We make consumer electronics for a large retail brand that reopens its supply terms with us every year. It wants a foldable camera quadcopter for beginners: people who fly in the garden or the living room, film themselves, and put the craft back in its case with the handset. They crash it, lose small parts and charge it from a phone charger.

The craft must hold its position indoors without satellite reception. Its front camera must look ahead or straight down during flight, and a blue light must show which end is the nose. No wire may show outside. The battery must come out by hand and must not go in the wrong way up. One control on top switches the craft on and off. A broken blade must be replaceable with a small screwdriver.

The handset already exists and works at 2.4 GHz. The craft carries nothing but its own cameras.

| Target | Value |
|---|---|
| Yearly volume | 100,000 |
| Mass ready to fly | 200 g at most |
| Supply | 3.7 V nominal, 19 W in hover |
| Hover time on one charge | 15 min |
| Full thrust | 0.8 N per rotor, 3.2 N in all |
| Camera tilt | level to straight down, 60°/s |
| Case compartment for the folded craft, blades on | 175 × 145 × 60 mm |
| Ground clearance on a flat floor, camera at any tilt | 7 mm at least |
| Charging | USB Type-C, 5 V, within 3 h |
| Use | dry, 0 to 40 °C |
| Fall onto a hard floor | 1 m, with no damage beyond a blade |

**Design reasoning**

**What the numbers ask for**

I budget 150 g, so the weight is 1.47 N and each rotor lifts 0.37 N in hover. Full thrust of 3.2 N is then 2.2 times the weight. Fifteen minutes at 19 W takes 4.75 Wh. A 1,600 mAh cell holds 5.9 Wh, so the flight uses 80% of it.

The largest flight load on an arm is 0.8 N of thrust at its end. The case sets the rest: a craft with rotors big enough for 15 minutes is far larger than 175 × 145 mm when open.

**Rotors first, then how they fold**

| Choice | Taken | Alternative | Why it loses |
|---|---|---|---|
| Rotor size | 142 mm | 100 mm | Lifting power goes with 1/diameter. About 17.5 W becomes 25 W; with 1.5 W for electronics, the flight lasts 11 min |
| Arm levels | rear arms 15.5 mm below the front ones | all at one height | The hinges are 67 mm apart. Folded in line, arms with 21 mm pods could be only (67 − 21)/2 = 23 mm long; they need about 80 |
| Front legs | folding | fixed | A fixed leg makes the folded craft 64 mm high; the case allows 60 |
| Tilt servo | inside the camera housing | on the hull floor | The floor from bulkhead to battery socket is 19 mm long; the video board takes 15 and the servo, even on its thinnest side, 6.2 |

The front arms are 82 mm long and fold rearward; the rear ones are 77.5 mm long and fold forward beneath them. Each turns 110°. Open, the front and rear rotor axes are 147 mm apart, which leaves 4 mm between the blade circles in plan.

**An arm hinge with wires through it**

Each arm ends in a drum that turns on two 5 mm journals, one from each body shell. The journals stop 3.2 mm apart. The three motor leads, 0.8 mm each, cross the axis in that gap. The tunnel's mouth flares by 60° to each side on a 6.5 mm radius. That is more than half the fold, so the leads bend gently either way.

Thrust bends the neck by 0.8 N × 71 mm = 57 N·mm. On the rear neck, 6.8 × 7 mm, that is about 1 MPa. Falls, not flight, decide the arm's strength.

A steel leaf, 0.35 mm thick, presses into a notch in the drum. It is bent by 0.35 mm at 16.6 N/mm, which gives 6 N. The notch's edge stands at 35°, so the hold is 6 × tan 35° × 5.85 mm = 25 mN·m without friction and about 45 with a friction of 0.3. The motor's torque on the arm is 8.5 mN·m at most; the stronger motor needed for full thrust must also stay below 25. A blow from ahead on a front rotor, 71 mm out from the hinge, folds that arm at about 0.6 N. A rear arm is driven against its stop instead and has no such relief.

**Motors and blades**

The motor is a 1504 outrunner that drives its blades directly. It gives 5 mN·m steadily and 8.5 at peak. I estimate the need at 4 in hover. Torque grows with thrust, so full thrust needs about 4 × 0.8/0.37 = 8.7: it is for bursts only, and has no margin; by this sum the motor falls just short. A motor with a higher peak torque must take its place, chosen by measuring 0.8 N on a thrust stand; it may weigh more and cost hover time.

Each blade swings on its own shoulder screw, 5.2 mm from the axis. Spin opens the blades, and they are laid back by hand. At 9,000 rpm, which leaves a margin over the drive's 8,000, a 1.4 g blade pulls with 0.0014 × 0.034 × 942² = 42 N.

**Standing and folding the legs**

The front arms are high, so their legs are 37.5 mm long. The rear arms get fixed 11.3 mm feet. The craft therefore stands about 4° nose up.

A flat spring presses with about 11 N on a cam beside the leg's pin. It holds the standing leg on its toe with 28 mN·m, or about 36 with friction: close to 1 N at the foot. Past the cam's crest, the same spring folds the leg and keeps it folded.

**A camera that carries its own servo**

The housing turns between two fixed cheeks. The servo sits inside, and its shaft is held in the left cheek. Even 8 g at 8 mm off the axis needs only 0.6 mN·m, against 10 rated. The leads leave through the slit right trunnion, where they only twist. The slit lets them be laid in sideways with their plugs on. A second camera looks down through the belly to hold position.

**Battery and boards**

The pack slides in from the tail. Two keels under it pass notches in the sill, so it fits one way up only. A tongue on its lid latches behind the tail wall; a few newtons on the pad free it. The cell has 1.4 mm of height in which to swell. The charger gives 0.8 A from a USB-C socket on the pack's front face, reached when the pack is out.

The main board lies above the battery on four grommets that damp vibration for its sensors. At full thrust it draws up to 16 A through a 20 A connector. The power key latches a master switch that cuts the motors' supply.

**Materials and processes**

At 100,000 a year every plastic piece but the film faceplate is moulded, so walls stay near 1.1 mm and faces get draft.

| Pieces | Material | Process |
|---|---|---|
| Shells, power key, deck, belly cover | ABS | injection moulding; slides for the camera mounts and tail vents |
| Arms, covers, legs | ABS | injection moulding; slides for the wire tunnels and the leg's pin hole |
| Camera halves, cheeks, caps, battery case | ABS | injection moulding |
| Light bar | PC, blue | injection moulding |
| Blades | PA6-GF30 | injection moulding, two hands |
| Faceplate | PC film | die cutting |
| Detent leaves, leg springs | stainless spring steel 301, hard-rolled | stamping |
| Blade screws | steel C10C | cold heading, thread rolling |
| Three boards | FR4 | etching and reflow |

Bought: motors, servo, camera modules, video board, protected cell, connectors, switch, grommets with eyelets, leg pins and standard screws.

**Building and mending it**

1. The lower shell takes the belly cover, battery socket, video board and finished camera unit.
2. The detent leaves drop into slotted posts. The finished arms go onto their journals from above.
3. Deck and main board follow; the leads are soldered and plugged in.
4. LED board, light bar and upper shell close the body, with six screws from below.
5. Blades and battery go on last.

A blade comes off with one screw. An arm means opening the body and unsoldering three leads.

**Check against the brief**

| Target | Verdict |
|---|---|
| 100,000 a year | met: every made piece has a volume process |
| 200 g | not shown: 150 g budgeted, perhaps 170; the parts' masses have to be added up, then the craft weighed |
| 3.7 V, 19 W; 15 min | to be tested: 15 min holds at 150 g with 80% of the cell; 170 g would take about 17.5 × (170/150)^1.5 + 1.5 = 22.6 W, over the 19, and shorten it to 12.6 min, so the parts would have to be lightened before release |
| 0.8 N per rotor | missed on estimate, and still to be tested: the estimated need of 8.7 mN·m is just over the motor's peak of 8.5 |
| Camera tilt | range met, with 0.4 mm between housing and bulkhead at the closest; speed to be measured, as the servo is entered at just the 60°/s asked |
| Case 175 × 145 × 60 mm | met: 157 × 128 × 54 mm |
| Clearance 7 mm | met on estimate: 10.8 mm under the tail as drawn, and about 8.5 once the weight takes up the play in the arm hinges; about 9 under the moving camera |
| USB-C, 3 h | to be tested: 1.6 Ah at 0.8 A is 2 h plus the final taper |
| Dry, 0 to 40 °C | to be tested; vents and motors are open |
| 1 m fall | not shown: 0.15 kg × 9.81 × 1 m is about 1.5 J; whether an arm's neck, drum and journals take it must be worked out before moulds are ordered, then tested |
| Holding position indoors | to be tested with the belly camera, over plain floors and in dim light too |
| No wire outside | missed with the camera looking down: all leads run inside, but the belly camera's lead can then be seen from below through the bulkhead's window, which needs a cover, fitted once the plugs are through; the arm pockets, vents and camera cheeks are still to be checked in the model |
| Blue light at the nose | in place: a blue bar across the nose, above the LED board; its brightness is to be tested |
| Handset, 2.4 GHz | to be tested: the main board's radio must match the handset's protocol and work beside the video board's Wi-Fi |

Weak spots:
- The rear blades can't lie along the folded arms, because the front arms stand in their plane. They stick out and set the 157 mm width.
- The 0.2 mm journal play lets a rotor move by about 2 mm each way, up and down, and the standing craft sinks by 2.3 mm at the tail. That sets the length of the rear feet: 8.3 mm would leave only about 6 mm under the tail, 1 mm too little. With 11.3 mm it is 10.8 − 2.3 = 8.5 mm, or about 7.3 if the play comes out at 0.3 mm.
- The leg spring reaches about 1,000 MPa at the cam's crest, so its strip is hard-rolled to a tensile strength of at least 1,500 MPa; softer strip would stay bent. The turning drum lifts a detent leaf by 0.8 mm, with 13.3 N. That bends it by 13.3 × 7.5 × 12.7/20.2 = 63 N·mm, or about 850 MPa, so its strip is hard-rolled to at least 1,300 MPa.
- Both detents depend partly on friction.

The model that follows still has the weaker motors: please order no moulds for the arms, their covers or the shells, and don't release it, until the motors are changed, the 1 m fall is worked out and the bulkhead's window has its cover.

design.py (build123d, millimetres) builds the pieces and their assembly, and ends with product, the parts list, where each made piece names the folder of its shop programs. Part 1 of 3:

FILE: design.py
"""Folding camera quadcopter. The nose points to -y and the craft's left side to +x."""

import math
from functools import cache

from build123d import *


SIDES = (1, -1)  # left, right
WALL = 1.1
DRAFT, BOSS_DRAFT = 1.0, 0.7
SLOPE = math.tan(math.radians(DRAFT))
PLAY = 0.2  # on the diameter of a moulded journal
SUB = Mode.SUBTRACT

# Tapping screws: thread, pilot, clearance hole, head recess, boss
BIG, BIG_PILOT, BIG_CLEAR, BIG_RECESS, BIG_BOSS = 1.7, 1.35, 1.9, 3.6, 3.8
SMALL, SMALL_PILOT, SMALL_CLEAR, SMALL_RECESS, SMALL_BOSS = 1.4, 1.1, 1.6, 3.0, 3.2
HEAD_SINK, CUP_D = 1.3, 5.3  # a small screw's head lies in a cup of a cover

# Arms. Heights count from an arm's underside, lengths from its hinge; outward is the way along y to the nearer end of the body.
ARMS = {
    "front": dict(hinge=(21, -32.5), base=39.7, length=82, heading=-30, fold=110, outward=-1, drum=9.6, neck=19, neck_half=4, half=(6.7, 5.8), screws=(26, 42, 58)),
    "rear": dict(hinge=(23.5, 34.7), base=24.2, length=77.5, heading=30, fold=-110, outward=1, drum=8.3, neck=12.5, neck_half=3.4, half=(5.4, 5.2), screws=(19, 38, 57)),
}
ARM_TOP, NECK_LOW, NECK_TOP = 9.6, 1.3, 8.3
DRUM_R, DRUM_LOW, NOTCH_TOP, WIRE_Z = 4.5, 0.1, 2.9, 4.9
JOURNAL_D, JOURNAL_GAP, SEAT_D, END_PLAY = 5, 3.2, 7, 0.1  # the wires pass through the gap between a hinge's two journals
TUNNEL = (2.2, 2.5)  # width and height at its narrow end
FLARE_FROM, FLARE_R, FLARE_ANGLE, FLARE_HIGH = 4, 6.5, 60, 3  # the tunnel's mouth opens to each side by more than half the fold
STOP_FROM, STOP_T = 3.5, {"front": (3, 1.4), "rear": (3, 2)}  # stop ribs: open, folded
POD_R, POD_TOP, POD_BLEND, POD_RIM, POD_DISH, POD_CHAMFER = 10.5, 7.3, 7, 0.35, 3, 1.6
MOTOR_FLOOR, MOTOR_SEAT, MOTOR_RECESS_R = 4.8, 1.3, 9.4
MOTOR_PILOT, MOTOR_PEG_D, WIRE_WAY = 1, 1.5, 3.1  # a ring centres the motor's base, and two pegs clock it
GUARD_SLOT = (7, 1.4)
COVER, COVER_GAP, COVER_CUP = 1.2, 0.1, 2.4
POD_SCREW, POD_SCREW_SEAT, POD_BOSS_Z = (-0.8, 7.6), -0.7, 0.5  # two screws hold the front cover beside the leg's hinge
FOOT_AT, FOOT_LENGTH = 5, 11.3

LEAF_T, LEAF_H, LEAF_LOW, LEAF_NOSE, LEAF_BEND = 0.35, 3.6, -0.85, 1.4, 1.4
LEAF_SPANS, LEAF_END, LEAF_SLOT, LEAF_LIFT = (-7.5, 12.7), 1, 0.75, 0.15  # from the nose to each post; the length in a post's slot
NOTCH, NOTCH_R, NOTCH_LEAD, PRELOAD = 0.45, 1.8, 0.8, 0.35
LEAF_BACK = DRUM_R - NOTCH - PRELOAD + LEAF_NOSE + LEAF_T  # from the hinge to the leaf's back

# Front legs
LEG_AT, LEG_AXIS, LEG_FOLD = 4, -2.25, 90
LEG_LENGTH = ARMS["front"]["base"] + LEG_AXIS
LEG_TOP, LEG_FOOT = (4.4, 10.6), (3.6, 9.4)  # thickness, width
LEG_CHANNEL = LEG_TOP[1] / 2 + 0.15
LEG_PIN_D, LEG_PIN_L, LEG_PIN_HOLE, LEG_EYE, LUG_D, LUG_OUT = 1.5, 14, 1.5, 1.7, 3.2, 7.2
TOE, TOE_HALF = 3.3, 4.3  # the stop of a standing leg
KNURL_D, KNURL_L, KNURL_TEETH = 1.62, 1.5, 10  # the pin's knurled end bites into one lug
# Leg lock, as in a pocket knife: a flat spring presses with 11 N on a cam beside the pin. That holds the leg on its toe with 36 mN m,
# rising to 50 as it gives; past the cam's crest, at 56 degrees, the spring folds the leg and keeps it folded.
# The spring's root is free to rock, so it bends on both sides of its fulcrum: 26 N and 1000 MPa at the crest
CAM_AT, CAM_R, CAM_HALF, CAM_RELIEF = (-2.4, 1.6), 0.6, 2.9, 17
SPRING_T, SPRING_W, SPRING_L, SPRING_HOLE, SPRING_TILT = 0.6, 5.6, 30.5, 3.5, 7.6  # the length counts from the hole
SPRING_FULCRUM, SPRING_WINDOW = (72, 73.1), (68.5, 88.7)  # along the arm

# Motor, 1504 outrunner. Heights count from its mounting face.
BELL_R, BELL_LOW, BELL_TOP, CAP_T, CAP_LIP, THREAD_RELIEF = 9, 2, 11.3, 2.6, 0.7, 0.5
MOTOR_BASE_R, MOTOR_BASE_T, MOTOR_PCD, SHAFT_D = 7.2, 1.8, 10, 1.5
STATOR_R, STATOR_Z, TEETH, POLES, TUBE_R, TUBE_TOP = 7.45, (3.2, 7.2), 9, 12, 2.6, 8.2
MOTOR_BEARING = (1.5, 4, 2)  # 681X
ROTOR_ANGLES = {("front", 1): 67, ("front", -1): 121, ("rear", 1): 117, ("rear", -1): 66}

# Blades. Rows: distance from the pivot, leading edge, trailing edge, pitch angle, thickness
BLADE_PIVOT, EYE_D, EYE_H, EYE_RIM, BLADE_MID, BLADE_DROOP = 5.2, 6, 3.8, 0.7, 2.05, 1.6
BLADE_NOSE, BLADE_TAIL, BLADE_BEVEL, BLADE_CAMBER = 0.4, 0.3, 0.08, 0.04  # the lands of both edges slope up from the underside
BLADE_WEB, BLADE_RUNOUT = 0.8, 1  # the section keeps the least wall that fills until that far from its trailing edge
BLADE_ROWS = [(1.6, 2, -1.8, 16, 2), (7, 6, -3.6, 20, 1.8), (13, 8, -6, 22, 1.6), (20, 8.4, -8.2, 20, 1.45), (30, 7.8, -9.7, 15, 1.3),
              (42, 6.2, -9.9, 12, 1.15), (52, 4.8, -8.8, 10, 1.05), (60, 3.4, -6.8, 9, 0.95), (66, 2, -4.4, 8, 0.9)]
BLADE_HEAD, BLADE_SHOULDER, BLADE_THREAD = (4.4, 0.9), (2.6, EYE_H + 0.2), (2, CAP_T)  # diameter, length

# Body
NOSE_Y, TAIL_Y, BELLY_Z, CHIN_Z, BULKHEAD_Y = -68, 52.6, 19, 37.3, -45.3
BAR_Z, BAR_EAR = (42.3, 45.8), 1.3
SHOULDER_SEAM, WAIST_SEAM, WAIST = 49.6, 32.8, 17.4
SEAM = [(-75, BAR_Z[1]), (-54, BAR_Z[1]), (-42, SHOULDER_SEAM), (-11, SHOULDER_SEAM), (1, WAIST_SEAM), (62, WAIST_SEAM)]
PLAN = [(15, NOSE_Y), (22.6, -54), (26, -41.5), (25.8, -22.5), (WAIST, -8), (WAIST, 30), (16.4, 60)]
# Roof rows: y, height of the channel, of the ridge, of the roof's edge; x of that edge; foot of the flank (x, z)
ROOF = [(-70, 49.6, 49.6, 49.5, 13.6, 22, 44.5), (-58, 53.4, 53.4, 53.3, 14, 25.5, 47), (-46, 56.4, 56.5, 56.3, 14, 27.5, 49.4),
        (-34, 58.7, 59.2, 58.8, 14, 28, 50.8), (-22, 60.4, 61.5, 60.9, 14, 27.5, 50.8), (-9, 61.5, 63, 62.1, 13.8, 26, 50),
        (6, 61.8, 63.6, 62.6, 13.5, 24, 49), (22, 61.2, 63.1, 62.3, 13, 23, 48), (39, 59.1, 61.4, 60.8, 12.8, 22, 47), (57, 55.6, 58.6, 58.2, 12.6, 21, 46)]
CHANNEL_HALF, RIDGE_X, FLANK_CROWN = 8, 10.2, 0.7
# Scoop rows: y, x at the roof, crease (x, z)
SCOOP = [(-12, 18.6, 19.2, 39), (4, 15, 16.8, 39.5), (16, 13.9, 16, 43.5), (28, 13.3, 15.5, 46.3), (43, 12.8, 15.1, 47.6), (59, 12.2, 14.6, 52)]
SCOOP_FLARE_Z = 42.5  # below this the flank flares out to the waist
GILL_Y, GILL = 3.2, [(15, 45.5), (16.1, 45.5), (17.4, 39.5), (17.5, 36), (15, 36)]  # the small upright rib at the front of each scoop
NOSE_FACETS = [((0, NOSE_Y, 48.1), (0, -0.74, 0.67)), ((15, NOSE_Y, 48.1), (0.69, -0.37, 0.62))]  # point, outward normal
TAIL = [(53.2, 30), (TAIL_Y, 36), (50.8, 54), (53.4, 57), (53.2, 70)]
FORK = [(14.5, 19.5), (20.6, 22), (29.3, 28.3), (28.6, 38.5), (19, TAIL_Y), (14.5, TAIL_Y)]
FORK_LOW, FORK_TOP = 22, 35
# The rib along the root of each fork. Rows: y, x of its foot, height of its crest
FORK_RIB = [(17.5, 17.9, 33.4), (20.5, 20, 37.6), (24, 20.5, 37.2), (51, 18.7, 37.4)]
# Lower shell. Rows: y, half width of the belly, top of its chamfer (x, z), half width at the waist seam
TUB = [(-50, 16.3, 17.8, 21, 18.6), (-24, 15, 17.3, 21.8, 17.7), (20, 12.6, 17.3, 23.3, 17.7), (30, 12.6, 17.3, 23.3, 17.7), (60, 12.6, 16.4, 23.3, 16.7)]
BROW = [(28, [(11, -57), (15, -52), (16.4, -41), (16.2, -30), (14, -27)]), (39.4, [(14, -64.5), (20.8, -53.5), (25.2, -40.5), (25, -27.5), (16, -22.5)]),
        (BAR_Z[0], [(14.6, -66.5), (22.2, -54), (25.8, -41.3), (25.4, -27.2), (16, -22.2)]), (51, [(14.8, -66.7), (22.7, -54), (26, -41.5), (25.6, -27), (16, -22)])]
FIN_VENT_X, FIN_VENT_Y = (8.2, 9.7), (38.5, 45)
KEY_Y, KEY_HALF, KEY_TRAVEL, KEY_LIFT = (-22, -3.5), 7.2, 0.25, 0.35
# The key hangs on a springy tab that is screwed and pegged under the roof's cross rib, and bends about KEY_HINGE_Y
KEY_TAB_HALF, KEY_TAB_Z, KEY_SCREW, KEY_PEG_X, KEY_PEG_D, KEY_HINGE_Y = 6, (53.4, 54.5), (0, ARMS["front"]["hinge"][1]), 4, 1.2, -26.5
ROOF_RIB_T, ROOF_RIB_Z = 1, 50  # ribs tie each front hinge to its twin and to the two nearest screws
NOSE_SCREW, MID_SCREW, TAIL_SCREW, DECK_SCREW = (19.3, -47.3), (11.5, -21), (21.7, 43.2), (17.3, 24.4)
TUBE_D, NOSE_SEAT_Z, TAIL_SEAT_Z, DECK_FOOT_Z = 6, 43.6, 28, 28
SOCKET_DEEP, SOCKET_PLAY = 1, 0.15  # the nose and tail bosses stand in sockets of their tubes, which pilot the shells
GUIDES_Y, TAB_HIGH = (-12, 2, 10, 18), 2.4  # ribs beside the battery; those in the waist rise as tabs behind the upper shell's wall
LAMP_PEG, LAMP_PEG_D = (10.5, -55), 1.75  # locates the LED board and the light bar
HATCH_Y, HATCH_HALF, HATCH_DEEP, HATCH_SCREW = (-42.5, -26), 13.2, 2.4, (10.2, -34.5)

# Camera. Lengths count from the tilt axis.
TILT_Y, TILT_Z, TILT_RANGE = -57.2, 23.5, 90
CAMERA_HALF, CAMERA_FACE, CAMERA_HIGH, CAMERA_TAIL, CAMERA_TAIL_HIGH = 11.2, 8.2, 8.3, 11, 4.5
LENS_AT, LENS_D = (-4.3, -2.8), 5
CHEEK_X, CHEEK_R, CHEEK_TAIL_Z, CHEEK_CHAMFER, CHEEK_RING = (11.5, 17.6), 8.6, (-4.8, 10.2), 0.5, (15.6, 0.5)
CAP_D, CAP_PROUD, CAP_PLUG, CAP_DEEP = 12, 1.5, 6.4, 1.4
TRUNNION_D, LEAD_BORE, LEAD_SLOT = 5.2, 3, 2.2  # the leads are laid sideways into the slit right trunnion
CHEEK_SCREW, CHEEK_PEG_Z, CHEEK_BOSS_L = (14.2, 4.6), -1.6, 5.5
CAMERA_SCREWS = [(-6.5, 5.6), (6.5, -5.6)]
SERVO = (16, 12.5, 6.2)  # along its shaft, long, thick
SPLINE_D, SPLINE_FLATS, SPLINE_END = 3, 2.2, 14

# Battery
PACK_HALF, PACK_Y, PACK_Z, PACK_WALL, PACK_GAP = 13.85, (-17.5, 60), (22.2, 37.2), 1.0, 0.25
BAY_HALF, DECK_Z = PACK_HALF + PACK_GAP, PACK_Z[1] + PACK_GAP
PACK_NOSE, MOUTH_FLARE = (0.8, 0.6), 0.7  # lead-ins: under and over the pack's nose, and round the bay's mouth
KEEL_X, KEEL_H = (9, 10.2), 1.2  # two keels under the pack pass notches in the sill, so that it goes in one way up only
GRIP_Y, GRIP_RIB, GRIP_LIP = (54.6, 56.3, 58), (0.9, 0.5), 2  # ribs (width, height) and a lip on the end that stands out
CELL, CELL_Y = (25, 55, 11.6), 3  # the cell has 1.4 to swell under the closed lid
PLUG_HALF, PLUG_Z, BLADE_PITCH = 4.5, (25, 29.5), 4.8
PACK_BOARD_HALF, PACK_BOARD_T, PACK_BOARD_GRIP, PLUG_PINS_Y = 12.3, 0.8, (10.5, -10.6), -7.9
CHARGE_LAMP, THERMISTOR_PADS = (-8.5, -13), [(-6.5, -3.95), (-6.5, -7.55)]
# The latch is a tongue above the lid, which is also its stop; 4 N on its pad free it
LATCH_HALF, LATCH_T, LATCH_ROOT, LATCH_GAP = 6, 1.5, (33, 40), (1, 2.1)
LATCH_NOTCH_Z, LATCH_CATCH_Y, LATCH_BARB, LATCH_SWING = 40.6, 50.6, 0.6, 4.9

# Boards
BOARD_HALF, BOARD_Y, BOARD_Z, BOARD_T = 13.5, (-18.7, 47.5), 42.2, 1.0
BOARD_HOLES, BOARD_HOLE_D, GROMMET = [(s * 10.5, y) for y in (-1, 44) for s in SIDES], 2.6, (4.2, 0.8)
EYELET_D, EYELET_FLANGE = 1.9, (3.6, 0.2)
SWITCH_AT, SWITCH_H, SWITCH_COLLAR = (0, -12.5), 2, (0.7, 1.1)
LED_T, LED_Y, LED_HALF = 0.8, (-63, -51.5), 13.5
VIDEO_Z, VIDEO, VIDEO_SOCKET_H = 29, (25, 15, 0.8), 2
VIDEO_SOCKETS = {"camera": (-5, -5.2), "flow camera": (3, -5.2), "link": (0, 5.6)}
BOARD_WAIST = (11.5, 29, 40)  # half width, from, to: the rear arms' wires come up here
MOTOR_PADS, PAD_PITCH = {"front": (7.5, -10.6), "rear": (5.6, 31.6)}, 3.7
SUPPLY_PADS, LIGHT_PLUG, VIDEO_PLUG, SERVO_PLUG = [(0, -0.2), (0, -5)], (-8.5, 5.5), (0, 5.5), (8.5, 5.5)
AERIAL_PAD, LED_PADS = (11.6, 20.6), (1.8, -53.5)


def polar(radius, degrees, centre=(0, 0)):
    return (centre[0] + radius * math.cos(math.radians(degrees)), centre[1] + radius * math.sin(math.radians(degrees)))


def mirrored(half):
    """A whole outline from its half on +x."""
    return [*half, *((-x, y) for x, y in reversed(half))]


def inset(points, by):
    """A counter-clockwise outline with every side moved inward."""
    moved = []
    for before, here, after in zip([points[-1], *points], points, [*points[1:], points[0]]):
        a, b = ((Vector(*q) - Vector(*p)).normalized() for p, q in ((before, here), (here, after)))
        moved.append(tuple(Vector(*here) + Vector(-a.Y - b.Y, a.X + b.X) * (by / (1 + a.dot(b))))[:2])
    return moved


def block(x, y, z):
    """A box between the given limits."""
    (x0, x1), (y0, y1), (z0, z1) = sorted(x), sorted(y), sorted(z)
    return Solid.make_box(x1 - x0, y1 - y0, z1 - z0, Plane((x0, y0, z0)))


def post(start, end, d, draft=BOSS_DRAFT):
    """A round boss or core pin that narrows from start to end."""
    way = Vector(end) - Vector(start)
    plane, tip = Plane(start, z_dir=way), d / 2 - way.length * math.tan(math.radians(draft))
    return Solid.make_cone(d / 2, tip, way.length, plane) if draft else Solid.make_cylinder(d / 2, way.length, plane)


def upright(at, z0, z1, d, draft=BOSS_DRAFT):
    return post((*at, z0), (*at, z1), d, draft)


def prism(points, z0, z1, draft=0.0):
    """An outline in plan, drawn from z0 to z1 and narrowing on the way."""
    face = Face(Wire.make_polygon([(x, y, z0) for x, y in points]))
    face = face if face.normal_at().Z * (z1 - z0) > 0 else -face
    return Solid.extrude_taper(face, (0, 0, z1 - z0), draft) if draft else Solid.extrude(face, (0, 0, z1 - z0))


def rib(x, y, z0, z1, draft=BOSS_DRAFT):
    return prism([(x[0], y[0]), (x[1], y[0]), (x[1], y[1]), (x[0], y[1])], z0, z1, draft)


def web(start, end, thick, z0, z1):
    """A straight rib between two points in plan; it has that thickness at its free edge z0 and grows toward z1."""
    aside = math.degrees(math.atan2(end[1] - start[1], end[0] - start[0])) + 90
    return prism([polar(s * thick / 2, aside, at) for at, s in ((start, 1), (start, -1), (end, -1), (end, 1))], z0, z1, -BOSS_DRAFT)


def along_arm(profile, half=15):
    """A side view (x, z), drawn right through along y."""
    return Solid.extrude(Face(section(-half, profile)), (0, 2 * half, 0))


def across(profile, half=40):
    """A side view (y, z), drawn right through along x."""
    return Solid.extrude(Face(Wire.make_polygon([(-half, y, z) for y, z in profile])), (2 * half, 0, 0))


def section(y, points, curved=()):
    """A closed outline (x, z) at y; the points named in curved lie in the middle of a curve."""
    spots = [Vector(x, y, z) for x, z in points]
    edges = []
    for k, spot in enumerate(spots):
        if k + 1 in curved:
            edges.append(Edge.make_spline([spot, spots[k + 1], spots[(k + 2) % len(spots)]], parameters=[0, 0.5, 1]))
        elif k not in curved:
            edges.append(Edge.make_line(spot, spots[(k + 1) % len(spots)]))
    return Wire(edges)


def both(*solids):
    """Features of the left side together with their twins on the right."""
    return [*solids, *(s.mirror(Plane.YZ) for s in solids)]


def pair(at):
    return [(s * at[0], at[1]) for s in SIDES]


def roof_height(y):
    """Height of the channel's floor between two roof rows."""
    a, b = next((a, b) for a, b in zip(ROOF, ROOF[1:]) if y <= b[0])
    return a[1] + (b[1] - a[1]) * (y - a[0]) / (b[0] - a[0])


def seat_z(end):
    """The face on which a hinge drum turns."""
    return ARMS[end]["base"] + DRUM_LOW - END_PLAY


def journal_end(end, way):
    """Where the upper (1) or lower (-1) journal of a hinge ends."""
    return ARMS[end]["base"] + WIRE_Z + way * JOURNAL_GAP / 2


def journal_rims(part, way):
    return [e for e in part.edges().filter_by(GeomType.CIRCLE) if abs(e.radius - JOURNAL_D / 2) < 0.06 and any(abs(e.arc_center.Z - journal_end(end, way)) < 0.01 for end in ARMS)]


# ---------------------------------------------------------------- body

def behind_tail(depth=0.0):
    line = [*TAIL[:3], (TAIL[2][0] - 0.5, TAIL[-1][1])] if depth else TAIL  # the lip of the tail is solid
    return across([*((y - depth, z) for y, z in line), (80, TAIL[-1][1]), (80, TAIL[0][1])])


def below_seam():
    return across([*SEAM, (SEAM[-1][0], 0), (SEAM[0][0], 0)])


@cache
def upper_skin(depth=0.0):
    """The upper body as one solid, or what lies that deep under its surface."""
    roof, scoop = [], []
    for y, channel, ridge, edge, edge_x, foot_x, foot_z in ROOF:
        crown = ((edge_x + foot_x) / 2 + FLANK_CROWN * 0.7, (edge + foot_z) / 2 + FLANK_CROWN * 0.7)
        half = [(foot_x + 2, 26), (foot_x, foot_z), crown, (edge_x, edge), (RIDGE_X, ridge), (CHANNEL_HALF, channel)]
        roof.append(section(y, inset(mirrored(half), depth), curved=(2, 9)))
    for y, top_x, crease_x, crease_z in SCOOP:
        cutter = [(35, WAIST_SEAM + 1), (35, 68), (top_x - 1, 68), (crease_x, crease_z), (crease_x + 0.12, crease_z - 1.5), (crease_x + 0.4, min(SCOOP_FLARE_Z, crease_z - 3)), (crease_x + 3.6, WAIST_SEAM + 1)]
        scoop.append(section(y, inset(cutter, -depth)))
    low = 28
    with BuildPart() as skin:
        add(Solid.make_loft(roof))
        add(prism(inset(mirrored(PLAN), depth - (SHOULDER_SEAM - low) * SLOPE), low, 70, DRAFT), mode=Mode.INTERSECT)
        for (x, y, z), (nx, ny, nz) in NOSE_FACETS:
            for s in SIDES if x else (1,):
                split(bisect_by=Plane((s * x, y, z), z_dir=(s * nx, ny, nz)).offset(-depth), keep=Keep.BOTTOM)
        add(both(Solid.make_loft(scoop)), mode=SUB)
        if depth:  # the step at the front of each scoop has a full wall behind it
            add(both(Solid.extrude(Face(scoop[0]), (0, -depth, 0))), mode=SUB)
        add(behind_tail(depth), mode=SUB)
    return skin.part


def bay_mouth():
    """The flared opening in the tail through which the battery slides, with notches for its latch and its keels."""
    mouth = mirrored([(BAY_HALF - 0.05, PACK_Z[0]), (BAY_HALF + 0.1, WAIST_SEAM), (BAY_HALF, DECK_Z)])
    through = (TAIL_Y - 4, TAIL_Y + 26)
    return [Solid.make_loft([section(y, mouth) for y in through], ruled=True),
            Solid.make_loft([section(TAIL_Y - MOUTH_FLARE + out, inset(mouth, -out)) for out in (-0.1, 2)], ruled=True),
            rib((-LATCH_HALF - 0.5, LATCH_HALF + 0.5), through, DECK_Z - 1, LATCH_NOTCH_Z),
            *both(rib((KEEL_X[0] - 0.45, KEEL_X[1] + 0.45), through, PACK_Z[0] + 1, PACK_Z[0] - KEEL_H - PACK_GAP))]


def tail_vents():
    return [block((x - 0.7, x + 0.7), (TAIL_Y - 3.5, 60), (44, 52)) for x in range(-9, 10, 3)]


def fin_vents():
    return both(rib(FIN_VENT_X, FIN_VENT_Y, 55, 64))


def leaf_bearings(end):
    """Where a left detent leaf bears on its two posts, and the way along y in which it ends there."""
    (x, y), outward = ARMS[end]["hinge"], ARMS[end]["outward"]
    return [(x - LEAF_BACK, y + outward * span, outward * math.copysign(1, span)) for span in LEAF_SPANS]


def leaf_top(end):
    return ARMS[end]["base"] + LEAF_LOW + LEAF_H


def leaf_keepers(end, roof):
    """The pegs that keep a left leaf down in its slots."""
    return [upright((x - 0.1, y - way), roof, leaf_top(end) + LEAF_LIFT, 2) for x, y, way in leaf_bearings(end)]


def roof_ribs():
    """The ribs round the left front hinge; the one across the roof is arched over the wires"""
    hinge = ARMS["front"]["hinge"]
    arch = along_arm(mirrored([(hinge[0] - 4, ROOF_RIB_Z - 0.1), (KEY_TAB_HALF + 1, KEY_TAB_Z[1])]), 60)
    return [web(hinge, KEY_SCREW, ROOF_RIB_T, ROOF_RIB_Z, 63) - arch, web(hinge, (hinge[0] + 6, hinge[1]), 4.4, ROOF_RIB_Z, 63),
            *(web(hinge, screw, ROOF_RIB_T, ROOF_RIB_Z, 63) for screw in (NOSE_SCREW, MID_SCREW))]


@cache
def make_upper_shell():
    clip = upper_skin(WALL / 2)
    front, rear = ARMS["front"], ARMS["rear"]
    front_drum, rear_drum = (arm["base"] + arm["drum"] + END_PLAY for arm in (front, rear))
    ear_top, mid_seat, key_seat, key_peg = BAR_Z[0] + BAR_EAR, DECK_Z + 1, KEY_TAB_Z[1], (KEY_PEG_X, KEY_SCREW[1])
    with BuildPart() as shell:
        add(upper_skin())
        add(both(prism(FORK, WAIST_SEAM, FORK_TOP, 20)))
        add(both(Solid.make_loft([section(y, [(14.8, 32), (x, 32), (x - 0.1, min(z - 0.3, FORK_TOP - 0.3)), (x - 1.8, z), (14.8, z + 0.4)]) for y, x, z in FORK_RIB], ruled=True)))
        add(both(Pos(0, GILL_Y) * along_arm(GILL, 0.55)))
        add([upper_skin(WALL), below_seam()], mode=SUB)
        # bosses, hinge seats, ribs and leaf keepers hang from the roof
        hanging = [upright(NOSE_SCREW, NOSE_SEAT_Z, 58, BIG_BOSS - 0.1, -BOSS_DRAFT), upright(LAMP_PEG, 56, ear_top, BIG_BOSS + 0.3), upright(MID_SCREW, 62, mid_seat, BIG_BOSS + 0.2),
                   upright(front["hinge"], front_drum, 62, SEAT_D, -BOSS_DRAFT), upright(key_peg, 60, key_seat, KEY_PEG_D + 0.8), *roof_ribs(), *leaf_keepers("front", 60)]
        add([*both(*(boss & clip for boss in hanging)), upright(KEY_SCREW, 60, key_seat, SMALL_BOSS + 0.1) & clip])
        add(both(upright(front["hinge"], front_drum + 0.5, journal_end("front", 1), JOURNAL_D),
                 upright(rear["hinge"], FORK_TOP - 1, rear_drum, SEAT_D),
                 upright(rear["hinge"], rear_drum + 0.5, journal_end("rear", 1), JOURNAL_D),
                 upright(TAIL_SCREW, TAIL_SEAT_Z, FORK_TOP - 1, BIG_BOSS - 0.1, -BOSS_DRAFT),
                 upright(key_peg, key_seat + 0.1, KEY_TAB_Z[0] - 0.2, KEY_PEG_D, 3),
                 *leaf_keepers("rear", FORK_TOP - 1)))
        chamfer(journal_rims(shell, 1), 0.3)
        add(both(upright(front["hinge"], journal_end("front", 1), 60, 2.8) & upper_skin(WALL + 0.1), upright(rear["hinge"], journal_end("rear", 1), FORK_TOP - WALL, 2.8),
                 upright(NOSE_SCREW, NOSE_SEAT_Z, NOSE_SEAT_Z + 7.5, BIG_PILOT), upright(MID_SCREW, mid_seat, mid_seat + 6.5, BIG_PILOT),
                 upright(TAIL_SCREW, TAIL_SEAT_Z, FORK_TOP - WALL, BIG_PILOT), upright(LAMP_PEG, ear_top, roof_height(LAMP_PEG[1]) - 1.7, LAMP_PEG_D + 0.3)), mode=SUB)
        add(upright(KEY_SCREW, key_seat, key_seat + 3.5, SMALL_PILOT, 0), mode=SUB)
        # window for the power key, vents in the fins, battery mouth, tail vents
        add([block((-KEY_HALF, KEY_HALF), KEY_Y, (57.5, 66)), *fin_vents(), *bay_mouth(), *tail_vents()], mode=SUB)
    return shell.part


def camera_recess(depth=0.0):
    """The room under the chin in which the camera hangs."""
    profile = [(-75, 10), (BULKHEAD_Y + (CHIN_Z - 10) * SLOPE, 10), (BULKHEAD_Y, CHIN_Z), (-61, CHIN_Z), (-66.8, BAR_Z[0] - 0.6), (-75, BAR_Z[0] - 0.6)]
    return across(inset(profile, -depth))


@cache
def lower_skin(depth=0.0):
    """The lower body as one solid, or what lies that deep under its surface."""
    tub = [section(y, inset(mirrored([(belly, BELLY_Z), (side, side_z), (waist, WAIST_SEAM), (waist + 0.35, 53)]), depth)) for y, belly, side, side_z, waist in TUB]
    brow = [Wire.make_polygon([(x, y, z) for x, y in inset(mirrored(half), depth * (1.25 if z < BAR_Z[0] else 1.1))]) for z, half in BROW]
    fork = inset([(10, FORK[0][1]), *FORK[:-1], (10, TAIL_Y)], depth)
    with BuildPart() as skin:
        add(Solid.make_loft(tub, ruled=True))
        add(Solid.make_loft(brow, ruled=True))
        add(camera_recess(depth), mode=SUB)
        add(across([(TAIL_Y - depth - 0.3, 15), (80, 15), (80, 60), (TAIL_Y - depth + 0.5, 60)]), mode=SUB)
        add(both(prism(fork, WAIST_SEAM + depth, FORK_LOW + depth, DRAFT)))
    return skin.part


def beside_arm(end, folded, along, aside):
    """A point in plan by a left arm that is folded by that share of its range; aside counts the way it folds."""
    arm = ARMS[end]
    heading = arm["heading"] + folded * arm["fold"]
    return polar(aside, heading + math.copysign(90, arm["fold"]), polar(along, heading, arm["hinge"]))


def arm_sweep(end):
    """The pocket that a left arm sweeps; its two ends are the hinge's stops."""
    arm = ARMS[end]
    neck, beam = arm["neck_half"] + 0.02, arm["half"][0] + 0.2
    points = [beside_arm(end, *at) for at in ((0, 0, -neck), (0, 16, -neck), (0.4, 45, 0), (1, 45, -8), (1, 45, beam),
                                              (1, arm["neck"] - 0.5, beam), (1, arm["neck"] - 2, neck), (1, 0, neck))]
    lean = (55 - arm["base"] - NECK_LOW) * math.tan(math.radians(0.6))
    return prism(inset(points if arm["fold"] > 0 else points[::-1], -lean), 55, arm["base"] - 0.3, 0.6)


def stop_ribs(end):
    """The two ribs against which a left arm's neck stops"""
    neck = ARMS[end]["neck_half"]
    return [prism([beside_arm(end, folded, along, s * (neck + out)) for along, out in ((STOP_FROM, 0), (11, 0), (11, thick), (STOP_FROM, thick))],
                  ARMS[end]["base"] + ARM_TOP + 1, BELLY_Z, -BOSS_DRAFT) for folded, s, thick in zip((0, 1), (-1, 1), STOP_T[end])]


def cheek_mounts():
    """The screw boss and the peg that carry the left cheek."""
    x, z = CHEEK_SCREW
    return [post((x, BULKHEAD_Y + 0.6, TILT_Z + dz), (x, BULKHEAD_Y - length, TILT_Z + dz), d) for dz, length, d in ((z, CHEEK_BOSS_L, BIG_BOSS), (CHEEK_PEG_Z, 2.5, 2.2))]


def camera_window():
    """The camera's plugs pass through the window; its leads then lie in the slot behind the right cheek"""
    through = (BULKHEAD_Y - 1, BULKHEAD_Y + 2)
    return [block((-9.5, 9.5), through, (BELLY_Z + 2.5, 33.5)), block((-CHEEK_SCREW[0] - 0.2, 0), through, (TILT_Z + CHEEK_PEG_Z + 1.4, TILT_Z + CHEEK_SCREW[1] - 2.2))]


def hatch_recess(grow=0.0):
    return rib((-HATCH_HALF - grow, HATCH_HALF + grow), (HATCH_Y[0] - grow, HATCH_Y[1] + grow), BELLY_Z + grow / 2, BELLY_Z + HATCH_DEEP + grow, 0)


def screw_recesses():
    """The counterbores through which the six shell screws go in from below."""
    return both(upright(NOSE_SCREW, CHIN_Z - 1, NOSE_SEAT_Z - 1.2, BIG_RECESS), upright(MID_SCREW, BELLY_Z - 1, DECK_Z - 1.2, BIG_RECESS + 0.3),
                upright(TAIL_SCREW, FORK_LOW - 3, TAIL_SEAT_Z - 1.2, BIG_RECESS + 0.1))


@cache
def make_lower_shell():
    clip = lower_skin(WALL / 2)
    floor, led_seat = BELLY_Z + WALL / 2, BAR_Z[0] - LED_T
    sockets = ((NOSE_SCREW, NOSE_SEAT_Z), (TAIL_SCREW, TAIL_SEAT_Z))
    socket_y = (PACK_Y[0] - 6.4, PACK_Y[0] - 1.3)
    with BuildPart() as shell:
        add(lower_skin())
        add(lower_skin(WALL), mode=SUB)
        add(both(*(stop & clip for end in ARMS for stop in stop_ribs(end))))
        add(below_seam(), mode=Mode.INTERSECT)
        add([block((-30, 30), (-75, PLAN[1][1]), (BAR_Z[0], 55)), *both(arm_sweep("front"), arm_sweep("rear")), *bay_mouth()], mode=SUB)
        # everything that stands on the floor
        standing = [*(upright(at, z + SOCKET_DEEP, floor, TUBE_D, -BOSS_DRAFT) for at, z in sockets), web(NOSE_SCREW, polar(6, -15, NOSE_SCREW), 2.4, NOSE_SEAT_Z, CHIN_Z),
                    upright(MID_SCREW, floor, DECK_Z, TUBE_D), upright(DECK_SCREW, floor, DECK_FOOT_Z, SMALL_BOSS + 0.1),
                    upright(HATCH_SCREW, BELLY_Z + HATCH_DEEP, VIDEO_Z, SMALL_BOSS + 0.2),
                    upright(LAMP_PEG, CHIN_Z, led_seat, SMALL_BOSS), upright(LAMP_PEG, led_seat - 0.1, BAR_Z[0] + BAR_EAR + 1.5, LAMP_PEG_D + 0.05, 2),
                    rib((6.5, 7.6), (PACK_Y[0], TAIL_Y - 1), floor, PACK_Z[0], 0),
                    rib((BAY_HALF, BAY_HALF + 1.25), (DECK_SCREW[1] + 3, TAIL_Y), floor, DECK_FOOT_Z - 0.2),  # with the deck's skirt it walls the wires off from the bay
                    *(rib((BAY_HALF, 19), (y - 0.7, y + 0.7), floor, WAIST_SEAM - 1) for y in GUIDES_Y)]
        x, y = ARMS["rear"]["hinge"]  # the fork's floor is thicker between the journal and its stops
        standing.append(rib((x - DRUM_R + NOTCH + PRELOAD + 0.2, 30), (y - 12, y + 6), floor, ARMS["rear"]["base"] - 0.3))
        for end, arm in ARMS.items():
            standing.append(upright(arm["hinge"], seat_z(end), floor, SEAT_D, -BOSS_DRAFT))
            standing += [rib((x - 1.3, x + 1.7), (y, y + way * (LEAF_END + 1.2)), leaf_top(end), floor, -BOSS_DRAFT) for x, y, way in leaf_bearings(end)]
        add(both(*(feature & clip for feature in standing)))
        add(both(*(block((x, x + LEAF_SLOT), (y - way * 0.5, y + way * (LEAF_END + 0.15)), (leaf_top(end) - LEAF_H, leaf_top(end) + 0.1))
                   for end in ARMS for x, y, way in leaf_bearings(end))), mode=SUB)
        add(both(*(upright(arm["hinge"], seat_z(end) - 0.2, journal_end(end, -1), JOURNAL_D) for end, arm in ARMS.items())))
        chamfer(journal_rims(shell, -1), 0.3)
        inside, tip = WAIST - WALL + 0.15, WAIST_SEAM + TAB_HIGH
        tab = [(BAY_HALF + 0.2, WAIST_SEAM - 1.1), (inside, WAIST_SEAM - 1.1), (inside, tip - 1.2), (inside - 0.8, tip), (BAY_HALF + 0.3, tip)]
        add(both(*(Pos(0, y) * along_arm(tab, 0.55) for y in GUIDES_Y[1:])))
        # cradle of the battery socket
        add([rib((-6.3, 6.3), (socket_y[0] - 1.2, socket_y[0]), floor, PLUG_Z[1]), *both(
            rib((PLUG_HALF + 0.5, PLUG_HALF + 1.8), (socket_y[0] - 1, PACK_Y[0] - 0.1), floor, PLUG_Z[1]),
            rib((3.4, PLUG_HALF + 1.6), (socket_y[1], PACK_Y[0] - 0.1), floor, PLUG_Z[1]),
            rib((3.4, PLUG_HALF + 1), (socket_y[0] - 0.5, socket_y[1] + 0.5), floor, PLUG_Z[0]))])
        add([hatch_recess(1.0), *both(*cheek_mounts())])
        add([hatch_recess(), block((-7.5, 7.5), (HATCH_Y[0] + 1.2, HATCH_Y[1] - 1.2), (BELLY_Z, BELLY_Z + 5)), *camera_window(), *screw_recesses()], mode=SUB)
        x, z = CHEEK_SCREW
        add(both(*(upright(arm["hinge"], journal_end(end, -1), floor, 2.8) & lower_skin(WALL + 0.1) for end, arm in ARMS.items()),
                 *(upright(at, z1, z1 - 1.5, BIG_CLEAR, 0) for at, z1 in (*sockets, (MID_SCREW, DECK_Z))),
                 *(upright(at, z, z + SOCKET_DEEP, BIG_BOSS - 0.1 + SOCKET_PLAY, -6) for at, z in sockets),
                 upright(DECK_SCREW, DECK_FOOT_Z, DECK_FOOT_Z - 4.2, SMALL_PILOT + 0.05), upright(HATCH_SCREW, VIDEO_Z, BELLY_Z, SMALL_PILOT, 0),
                 post((x, BULKHEAD_Y - CHEEK_BOSS_L, TILT_Z + z), (x, BULKHEAD_Y + 0.1, TILT_Z + z), BIG_PILOT, 0)), mode=SUB)
    return shell.part


@cache
def make_light_bar():
    (nose_x, _), (corner_x, corner_y) = PLAN[:2]
    outside = mirrored([(nose_x - 0.1, NOSE_Y + 0.9), (corner_x - 0.25, corner_y - 0.1), (corner_x - 0.25, corner_y + 5)])
    with BuildPart() as bar:
        add(prism(outside, BAR_Z[0], BAR_Z[1], DRAFT))
        add([prism(inset(outside, 1.4), BAR_Z[1], BAR_Z[0], DRAFT), block((-30, 30), (corner_y - 0.1, 0), (30, 50))], mode=SUB)
        with BuildSketch(Plane.XY.offset(BAR_Z[0])):  # ears on the pegs, under two bosses of the roof
            for s in SIDES:
                with Locations((s * LAMP_PEG[0], LAMP_PEG[1])):
                    Circle(2.6)
                Polygon(*((s * x, y) for x, y in ((LAMP_PEG[0], LAMP_PEG[1] - 2.6), (18.4, -59.4), (20.2, -56), (LAMP_PEG[0], LAMP_PEG[1] + 2.6))), align=None)
            with Locations(*pair(LAMP_PEG)):
                Circle(BIG_CLEAR / 2, mode=SUB)
        extrude(amount=BAR_EAR)
    return bar.part


def key_front():
    """Side view (y, z) of the upper face of the key's tab and of the wall from which it hangs."""
    y = KEY_Y[0] + 0.15
    return [(KEY_SCREW[1] - 2.3, KEY_TAB_Z[1]), (y - 0.3, KEY_TAB_Z[1]), (y, 57.5), (y, 58.4)]


@cache
def make_power_key():
    """The roof panel; it hangs on its tab, its stem stands on the board's switch, and a flange keeps its free end under the roof."""
    (start, _), _, _, (y0, top) = key_front()
    half, y1 = KEY_HALF - 0.15, KEY_Y[1] - 0.3
    with BuildPart() as key:
        add(block((-half, half), (y0, y1), (56, 66)) & upper_skin())
        add(block((-half, half), (y0, y1 + 1.3), (56, 66)) & upper_skin(WALL + KEY_LIFT))  # flange
        add(upper_skin(WALL + KEY_LIFT + 1), mode=SUB)
        tab = across([*key_front(), (y0 + 1.3, top), (y0 + 0.9, KEY_TAB_Z[0]), (start, KEY_TAB_Z[0])])
        add(tab & rib((-KEY_TAB_HALF, KEY_TAB_HALF), (start - 1, 0), top, KEY_TAB_Z[0]))
        add([upright(KEY_SCREW, *KEY_TAB_Z, SMALL_CLEAR, 0), *both(upright((KEY_PEG_X, KEY_SCREW[1]), *KEY_TAB_Z, KEY_PEG_D + 0.1, 0))], mode=SUB)
        for z, span, width in ((roof_height(SWITCH_AT[1]) - 1, 4.6, 1.3), (BOARD_Z + BOARD_T + SWITCH_H, 2.4, 0.9)):  # stem
            with BuildSketch(Plane((*SWITCH_AT, z))):
                Polygon(*cross(span, width), align=None)
        loft(ruled=True)
    return key.part


@cache
def make_belly_cover():
    """Vented hatch with the window of the downward camera"""
    half, (y0, y1), centre = HATCH_HALF - 0.1, HATCH_Y, (0, HATCH_SCREW[1])
    with BuildPart() as cover:
        add(block((-half, half), (y0 + 0.1, y1 - 0.1), (BELLY_Z, BELLY_Z + HATCH_DEEP)))
        add(block((COVER - half, half - COVER), (y0 + 0.1 + COVER, y1 - 0.1 - COVER), (BELLY_Z + COVER, BELLY_Z + 3)), mode=SUB)
        add([upright(at, BELLY_Z, BELLY_Z + HATCH_DEEP, CUP_D, 0) for at in pair(HATCH_SCREW)])
        add(rib((-4.4, 4.4), (centre[1] - 4.4, centre[1] + 4.4), BELLY_Z, BELLY_Z + 4))
        add([rib((-3.13, 3.13), (centre[1] - 3.13, centre[1] + 3.13), BELLY_Z + 4, BELLY_Z + 1.6), upright(centre, BELLY_Z, BELLY_Z + 2, LENS_D + 0.2, 0)], mode=SUB)
        add(both(upright(HATCH_SCREW, BELLY_Z, BELLY_Z + HEAD_SINK, SMALL_RECESS, 0), upright(HATCH_SCREW, BELLY_Z, BELLY_Z + 3, SMALL_CLEAR, 0)), mode=SUB)
        with BuildSketch(Plane.XY.offset(BELLY_Z)):
            with Locations(*pair((5.9, centre[1]))):
                SlotOverall(11, 1.3, rotation=90)
            with Locations((0, y0 + 2.5), (0, y1 - 2.7)):
                SlotOverall(8, 1.2)
        extrude(amount=COVER, mode=SUB)
    return cover.part


@cache
def make_deck():
    """Roof of the battery bay, which carries the main board; its skirts keep the rear motors' wires out of the bay"""
    half, top, slot = BAY_HALF, DECK_Z + 1, LATCH_HALF + 0.5
    foot = (DECK_SCREW[1] - 1.7, DECK_SCREW[1] + 2)
    with BuildPart() as deck:
        with BuildSketch(Plane.XY.offset(DECK_Z)):
            Polygon(*mirrored([(half, MID_SCREW[1] - 2.8), (half, BOARD_Y[1]), (slot, BOARD_Y[1]), (slot, LATCH_ROOT[0] - 2)]), align=None)
            with Locations((0, 14.5)):
                with GridLocations(10, 10, 2, 3):
                    Circle(3.2, mode=SUB)
            with Locations(*pair(MID_SCREW)):
                Circle(BIG_CLEAR / 2, mode=SUB)
            with Locations((0, MID_SCREW[1] - 2.5)):
                Rectangle(11, 3, mode=SUB)
        extrude(amount=1)
        skirt = [(half - 0.2, DECK_Z), (half, DECK_Z), (half + 0.15, DECK_FOOT_Z), (half + 1.15, DECK_FOOT_Z), (half + 1, top - 0.6), (half + 0.4, top), (half - 0.2, top)]
        add(both(Solid.make_loft([section(y, skirt) for y in (foot[0], BOARD_Y[1])], ruled=True),
                 block((half + 0.6, DECK_SCREW[0] + 1.7), foot, (DECK_FOOT_Z, DECK_FOOT_Z + 1))))
        add(both(prism([(half - 0.3, BOARD_Y[1] - 2.5), (half + 0.6, BOARD_Y[1] + 0.5), (half - 0.3, BOARD_Y[1] + 0.5)], DECK_FOOT_Z, DECK_Z, BOSS_DRAFT)), mode=SUB)  # lead-in
        edge = [(half, BOARD_Y[0]), (half, 27), (half - 1.2, 28.2), (half - 1.2, BOARD_Y[1])]
        add(both(prism([*edge, *((x - 1, y - 0.4 * (0 < k < 3)) for k, (x, y) in enumerate(reversed(edge)))], top, BOARD_Z - 1.3, DRAFT)))
        add([upright(at, DECK_Z, BOARD_Z - GROMMET[1], SMALL_BOSS + 0.3) for at in BOARD_HOLES])
        add(rib((-1.2, 1.2), (SWITCH_AT[1] - 0.6, SWITCH_AT[1] + 0.6), top, BOARD_Z - 0.3))  # backs the board when the key is pressed
        add(upright((0, PACK_Y[0] - 2.6), DECK_Z + 0.5, PLUG_Z[1] + 0.1, 2.2))  # keeps the socket down
        add([*(upright(at, DECK_Z, BOARD_Z, SMALL_PILOT, 0) for at in BOARD_HOLES), *(upright(at, DECK_FOOT_Z, DECK_FOOT_Z + 1, SMALL_CLEAR, 0) for at in pair(DECK_SCREW))], mode=SUB)
    return deck.part


# ---------------------------------------------------------------- arms

def arm_plan(end, depth=0.0):
    """Drum, neck, beam and pod seen from above, or the outline of the channel that far inside."""
    arm = ARMS[end]
    neck, step, (root, tip) = arm["neck_half"], arm["neck"], (half - depth for half in arm["half"])
    half = [(step + depth, root)] if depth else [(0, neck), (step - 1.5, neck), (step, root)]
    half.append((arm["length"], tip))
    with BuildSketch() as plan:
        if not depth:
            Circle(DRUM_R)
        Polygon(*((x, -y) for x, y in half), *reversed(half), align=None)
        with Locations((arm["length"], 0)):
            Circle(POD_R - depth)
        fillet([v for v in plan.vertices() if arm["length"] - POD_R < v.X < arm["length"] - 3], POD_BLEND + depth)
    return plan.sketch.face()


def arm_underside(end):
    neck = ARMS[end]["neck"]
    return [(-6, DRUM_LOW), (DRUM_R + 0.2, DRUM_LOW), (DRUM_R + 1.4, NECK_LOW), (neck - 1.6, NECK_LOW), (neck - 0.6, 0), (ARMS[end]["length"] + 12, 0)]


def arm_room(end):
    """The channel under an arm, with the wire way into the motor's recess."""
    neck, length = ARMS[end]["neck"], ARMS[end]["length"]
    ceiling = [(length + 12, POD_TOP - WALL), (length - 13.5, POD_TOP - WALL), (length - 15.5, ARM_TOP - WALL), (neck + 2.5, ARM_TOP - WALL), (neck, NECK_TOP - WALL - 1)]
    with BuildPart() as room:
        extrude(arm_plan(end, WALL), amount=ARM_TOP, taper=DRAFT)
        add(along_arm([(neck, -1), (length + 12, -1), *ceiling]), mode=Mode.INTERSECT)
        add(upright((length, 0), MOTOR_FLOOR - MOTOR_SEAT, ARM_TOP, 2 * (MOTOR_RECESS_R + 1.05), -BOSS_DRAFT), mode=SUB)
        add(rib((length - 13, length - MOTOR_BASE_R + 0.5), (-WIRE_WAY / 2, WIRE_WAY / 2), 0, POD_TOP - WALL))
    return room.part


def wire_tunnel(end):
    """The way through the neck and the drum, between the ends of its two journals"""
    wide, high = TUNNEL
    with BuildPart() as tunnel:
        with BuildSketch(Plane((ARMS[end]["neck"] + WALL + 0.5, 0, WIRE_Z), x_dir=(0, 1, 0), z_dir=(-1, 0, 0))):
            Rectangle(wide, high)
        extrude(amount=ARMS[end]["neck"] + 2 * DRUM_R, taper=-0.5)
        with BuildSketch(Plane.XY.offset(WIRE_Z)):
            with BuildLine():
                arc = CenterArc((FLARE_FROM, wide / 2 + FLARE_R), FLARE_R, -90, -FLARE_ANGLE)
                lip = arc @ 1 + (arc % 1) * 2
                Polyline(arc @ 1, lip, (-2 * DRUM_R, lip.Y), (-2 * DRUM_R, 0))
                Line((FLARE_FROM, 0), arc @ 0)
                mirror(about=Plane.XZ)
            make_face()
        extrude(amount=FLARE_HIGH / 2, both=True)
    return tunnel.part


def drum_notches(end):
    """A left arm's two notches, open and folded; the first has a lead-in that lifts the leaf as the arm is put on"""
    arm = ARMS[end]
    centres = [polar(DRUM_R - NOTCH + NOTCH_R, 180 - arm["heading"] - turned) for turned in (0, arm["fold"])]
    return [*(upright(at, 0, NOTCH_TOP, 2 * NOTCH_R, 0) for at in centres), upright(centres[0], 0, NOTCH_LEAD + 0.2, 2 * NOTCH_R + 1, 30)]


def motor_screws(end):
    return [polar(MOTOR_PCD / 2, 120 * k, (ARMS[end]["length"], 0)) for k in range(3)]


def motor_recess(end):
    return upright((ARMS[end]["length"], 0), POD_TOP + 1, MOTOR_FLOOR, 2 * MOTOR_RECESS_R, 0)


def motor_pegs():
    return [polar(MOTOR_PCD / 2, s * 60) for s in SIDES]


def pod_screws():
    return [(ARMS["front"]["length"] + POD_SCREW[0], s * POD_SCREW[1]) for s in SIDES]


def spring_seat():
    """A leg's spring in its arm: its hole lies round the last boss, and it rests on the rim of the cover's cup."""
    return Pos(ARMS["front"]["screws"][-1], 0, COVER_CUP + CUP_D / 2 * math.tan(math.radians(SPRING_TILT))) * Rot(0, SPRING_TILT, 0)

@cache
def left_arm(end):
    arm = ARMS[end]
    neck, length, drum, ceiling = arm["neck"], arm["length"], arm["drum"], MOTOR_FLOOR - MOTOR_SEAT
    top = [(length + 12, POD_TOP), (length - 13, POD_TOP), (length - 15, ARM_TOP), (neck + 0.8, ARM_TOP), (neck - 0.2, NECK_TOP), (DRUM_R + 1.4, NECK_TOP), (DRUM_R + 0.2, drum), (-6, drum)]
    with BuildPart() as part:
        extrude(arm_plan(end), amount=ARM_TOP + 1, taper=DRAFT)
        add(along_arm([*arm_underside(end), *top]), mode=Mode.INTERSECT)
        chamfer([e for e in part.edges().group_by(Axis.Z)[-1] if e.length > 20], 0.4)
        chamfer([e for e in part.edges() if abs(e.center().Z - POD_TOP) < 0.01 and e.center().X > length], POD_RIM)
        add(motor_recess(end), mode=SUB)
        with Locations((length, 0, MOTOR_FLOOR)):  # the motor's pilot ring, with its lead-in, and its pegs
            add([ring(MOTOR_BASE_R + 0.05, MOTOR_BASE_R + 1, 0, MOTOR_PILOT), *(upright(at, 0, MOTOR_PILOT, MOTOR_PEG_D, 8) for at in motor_pegs())])
            add(upright((0, 0), MOTOR_PILOT - 0.4, MOTOR_PILOT, 2 * MOTOR_BASE_R, -40), mode=SUB)
        add([arm_room(end), wire_tunnel(end), *drum_notches(end)], mode=SUB)
        add([upright((x, 0), ARM_TOP - 0.5, COVER_CUP, SMALL_BOSS + 0.1) for x in arm["screws"]])
        add([upright((x, 0), COVER_CUP, COVER_CUP + 4.6, SMALL_PILOT, 0) for x in arm["screws"]], mode=SUB)
        if end == "front":  # the spring's fulcrum, and the bosses of the pod's screws, joined to the wall
            under_spring = spring_seat() * block((0, SPRING_L), (-5, 5), (-5, SPRING_T))
            add([block(SPRING_FULCRUM, (s * WIRE_WAY / 2, s * CAM_HALF), (0, ceiling)) - under_spring for s in SIDES])
            for x, y in pod_screws():
                add([upright((x, y), POD_BOSS_Z, ceiling, SMALL_BOSS, -BOSS_DRAFT), web((x, y), (x, math.copysign(POD_R - 0.7, y)), SMALL_BOSS - 0.2, POD_BOSS_Z, ceiling)])
                add(upright((x, y), POD_BOSS_Z, ceiling + 0.35, SMALL_PILOT, 0), mode=SUB)
        with BuildSketch(Plane.XY.offset(MOTOR_FLOOR)):
            with Locations(*motor_screws(end)):
                Circle(0.9)
            with Locations((length, 0)):
                Circle(2.1)
        extrude(amount=-MOTOR_SEAT, mode=SUB)
        for z, inward in ((DRUM_LOW, 1), (drum, -1)):  # each bore has the draft of its journal, and a lead-in
            add([upright((0, 0), z, WIRE_Z, JOURNAL_D + PLAY), upright((0, 0), z, z + inward * 0.5, JOURNAL_D + PLAY + 0.6, 45)], mode=SUB)
        add(block((length + 5, length + 12), (-GUARD_SLOT[0] / 2, GUARD_SLOT[0] / 2), (-1, GUARD_SLOT[1])), mode=SUB)
    return part.part


def make_arm(end, side):
    with BuildPart() as arm:
        add(left_arm(end) if side > 0 else mirror(left_arm(end), Plane.XZ, mode=Mode.PRIVATE))
    return arm.part


def leg_pin_hole(d, x=0.0, z=0.0):
    return post((x, -LUG_OUT - 0.1, z), (x, LUG_OUT + 0.1, z), d, 0)


def pin_lead_in(side):
    x = ARMS["front"]["length"] + LEG_AT
    return post((x, side * LUG_OUT, LEG_AXIS), (x, side * (LUG_OUT - 0.4), LEG_AXIS), LEG_PIN_HOLE + 0.5, 40)


@cache
def make_arm_cover(end):
    """Closes the channel from below, and carries the leg or the foot; the same on both sides."""
    arm = ARMS[end]
    length, channel = arm["length"], LEG_CHANNEL
    with BuildPart() as cover:
        extrude(arm_plan(end, WALL + COVER_GAP), amount=COVER)
        with BuildSketch(Plane.XZ):  # the dish under the pod
            Polygon((length, 0), (length + POD_R, 0), (length + POD_R, POD_CHAMFER - POD_DISH), (length + POD_R - POD_CHAMFER, -POD_DISH), (length, -POD_DISH), align=None)
        revolve(axis=Axis((length, 0, 0), (0, 0, 1)))
        add([upright((x, 0), 0, COVER_CUP, CUP_D, 0) for x in arm["screws"]])
        add([hole for x in arm["screws"] for hole in (upright((x, 0), 0, HEAD_SINK, SMALL_RECESS, 0), upright((x, 0), 0, 3, SMALL_CLEAR, 0))], mode=SUB)
        if end == "front":
            pivot, window = length + LEG_AT, CAM_HALF + 0.2
            add(post((pivot, -LUG_OUT, LEG_AXIS), (pivot, LUG_OUT, LEG_AXIS), LUG_D, 0))
            add([block((length - 12, pivot + TOE), (-channel, channel), (-5, 0)), block((pivot, pivot + TOE + 0.8), (-TOE_HALF - 0.2, TOE_HALF + 0.2), (-5, 0)),
                 block(SPRING_WINDOW, (-window, window), (0, COVER)), leg_pin_hole(LEG_PIN_HOLE, pivot, LEG_AXIS)], mode=SUB)
            for s, (x, y) in zip(SIDES, pod_screws()):
                add([block((pivot - 1.1, pivot + 1.1), (s * LUG_OUT, s * 12), (-5, LEG_AXIS + 1.1)), pin_lead_in(s)], mode=SUB)  # the pin's way in
                add([upright((x, y), -POD_DISH, POD_SCREW_SEAT, SMALL_RECESS - 0.1, 0), upright((x, y), -POD_DISH, COVER, SMALL_CLEAR, 0),
                     block((x - SMALL_BOSS / 2 - 0.15, x + SMALL_BOSS / 2 + 0.15), (y - s * (SMALL_BOSS / 2 + 0.15), s * 12), (POD_BOSS_Z, COVER))], mode=SUB)
                add(block((length - 22, length - 5.5), (s * window, s * (window + 1.2)), (0.5, 3.2)))  # a rib beside the spring
        else:
            with BuildSketch(Plane((length + FOOT_AT, 0, -POD_DISH + 0.5), z_dir=(0, 0, -1), x_dir=(1, 0, 0))):
                RectangleRounded(5, 7, 2)
            extrude(amount=FOOT_LENGTH + 0.5, taper=4)
            add([upright((length, 0), 2, WALL - POD_DISH, 2 * (POD_R - 2.3), 0), upright((length + FOOT_AT, 0), -1, -POD_DISH - FOOT_LENGTH + 2, 2.8, 4)], mode=SUB)
    return cover.part


@cache
def make_leg():
    """Hangs from its pin; the toe on +x bears on the arm cover when the leg stands, and the spring presses on the cam on -x."""
    r, top, (cam_x, cam_z) = LEG_TOP[0] / 2, -LEG_AXIS - 0.02, CAM_AT
    crest = polar(CAM_R, 90 - CAM_RELIEF, CAM_AT)
    foot = polar(7, -CAM_RELIEF, crest)
    with BuildPart() as leg:
        for z, (thick, wide) in ((top, LEG_TOP), (-2, LEG_TOP), (-LEG_LENGTH, LEG_FOOT)):
            with BuildSketch(Plane.XY.offset(z)):
                RectangleRounded(thick, wide, 1.1)
        loft(ruled=True)
        chamfer(leg.edges().group_by(Axis.Z)[0], 0.5)
        add(along_arm([(1, -1.2), (TOE, 0.5), (TOE, top), (1, top)], TOE_HALF))
        add(block((-3, 0), (-6, 6), (0, 3)) - post((0, -6, 0), (0, 6, 0), 2 * r, 0), mode=SUB)
        # the cam, and the relief behind it in which the spring's tip lies
        add([post((cam_x, -CAM_HALF, cam_z), (cam_x, CAM_HALF, cam_z), 2 * CAM_R, 0),
             along_arm([polar(CAM_R, 200, CAM_AT), polar(3, 290, polar(CAM_R, 200, CAM_AT)), (0, 0), polar(2, -CAM_RELIEF, crest), crest], CAM_HALF)])
        add(along_arm([crest, foot, (foot[0], 3), (crest[0], 3)], CAM_HALF), mode=SUB)
        add([along_arm([(-3, -2.6), (r - WALL - 0.1, -2.6), (LEG_FOOT[0] / 2 - WALL, 2.5 - LEG_LENGTH), (-3, 2.5 - LEG_LENGTH)], LEG_FOOT[1] / 2 - 1.4), leg_pin_hole(LEG_EYE)], mode=SUB)
    return leg.part


def spring_outline():
    """Corners (x, y, radius) of the leg's spring, about its hole."""
    half = SPRING_W / 2
    return [(-half - 0.4, -half, 2), (SPRING_L, -half, 0.5), (SPRING_L, half, 0.5), (-half - 0.4, half, 2)]


@cache
def make_leg_spring():
    with BuildPart() as spring:  # flat as it is blanked; the cam lifts its tip by 0.6
        with BuildSketch() as blank:
            Polygon(*(corner[:2] for corner in spring_outline()), align=None)
            for x, y, radius in spring_outline():
                fillet(blank.vertices().sort_by_distance((x, y, 0))[0], radius)
            Circle(SPRING_HOLE / 2, mode=SUB)
        extrude(amount=SPRING_T)
    return spring.part


def leaf_line():
    """Corners of the detent leaf's middle line; its back lies on x = 0 and its nose points to +x."""
    mid = LEAF_T / 2
    peak = LEAF_NOSE + mid + (LEAF_BEND + mid) * (math.sqrt(2) - 1)
    return [(mid, LEAF_SPANS[0] - LEAF_END), (mid, mid - peak), (peak, 0), (mid, peak - mid), (mid, LEAF_SPANS[1] + LEAF_END)]


@cache
def make_detent_leaf():
    with BuildPart() as leaf:
        with BuildSketch():
            with BuildLine():
                FilletPolyline(*leaf_line(), radius=LEAF_BEND + LEAF_T / 2)
            trace(line_width=LEAF_T)
        extrude(amount=LEAF_H / 2, both=True)
    return leaf.part


# ---------------------------------------------------------------- rotors

def blade_section(row):
    """A cambered aerofoil with a blunt nose, thickest at three tenths of its chord; toward the eye its edges grow into the shank."""
    x, lead, trail, pitch, thick = row
    chord, rise, middle = lead - trail, math.tan(math.radians(pitch)), BLADE_MID - BLADE_DROOP * x / BLADE_ROWS[-1][0]
    web, runout = BLADE_WEB * math.hypot(1, rise), 1 - BLADE_RUNOUT / chord
    stations = [(0, BLADE_NOSE), (0.07, 0.4 * BLADE_NOSE + 0.6 * thick), (0.3, thick), (0.15 + runout / 2, 0.35 * web + 0.65 * thick), (runout, web), (1, BLADE_TAIL)]
    upper, lower, shank = [], [], max(thick - BLADE_ROWS[2][4], 0)
    for along, high in stations:
        y, half = lead - along * chord, (high + (thick - high) * shank) / 2
        z = middle + y * rise + 4 * BLADE_CAMBER * chord * along * (1 - along)
        upper.append(Vector(x, y + BLADE_BEVEL * (2 * along - 1), z + half))
        lower.append(Vector(x, y, z - half))
    spacing = [math.acos(1 - 1.9 * along) + along for along, _ in stations]  # closer toward the edges
    curves = [Edge.make_spline(points, parameters=spacing) for points in (upper, lower)]
    return Wire([curves[0], Edge.make_line(upper[-1], lower[-1]), curves[1], Edge.make_line(lower[0], upper[0])])
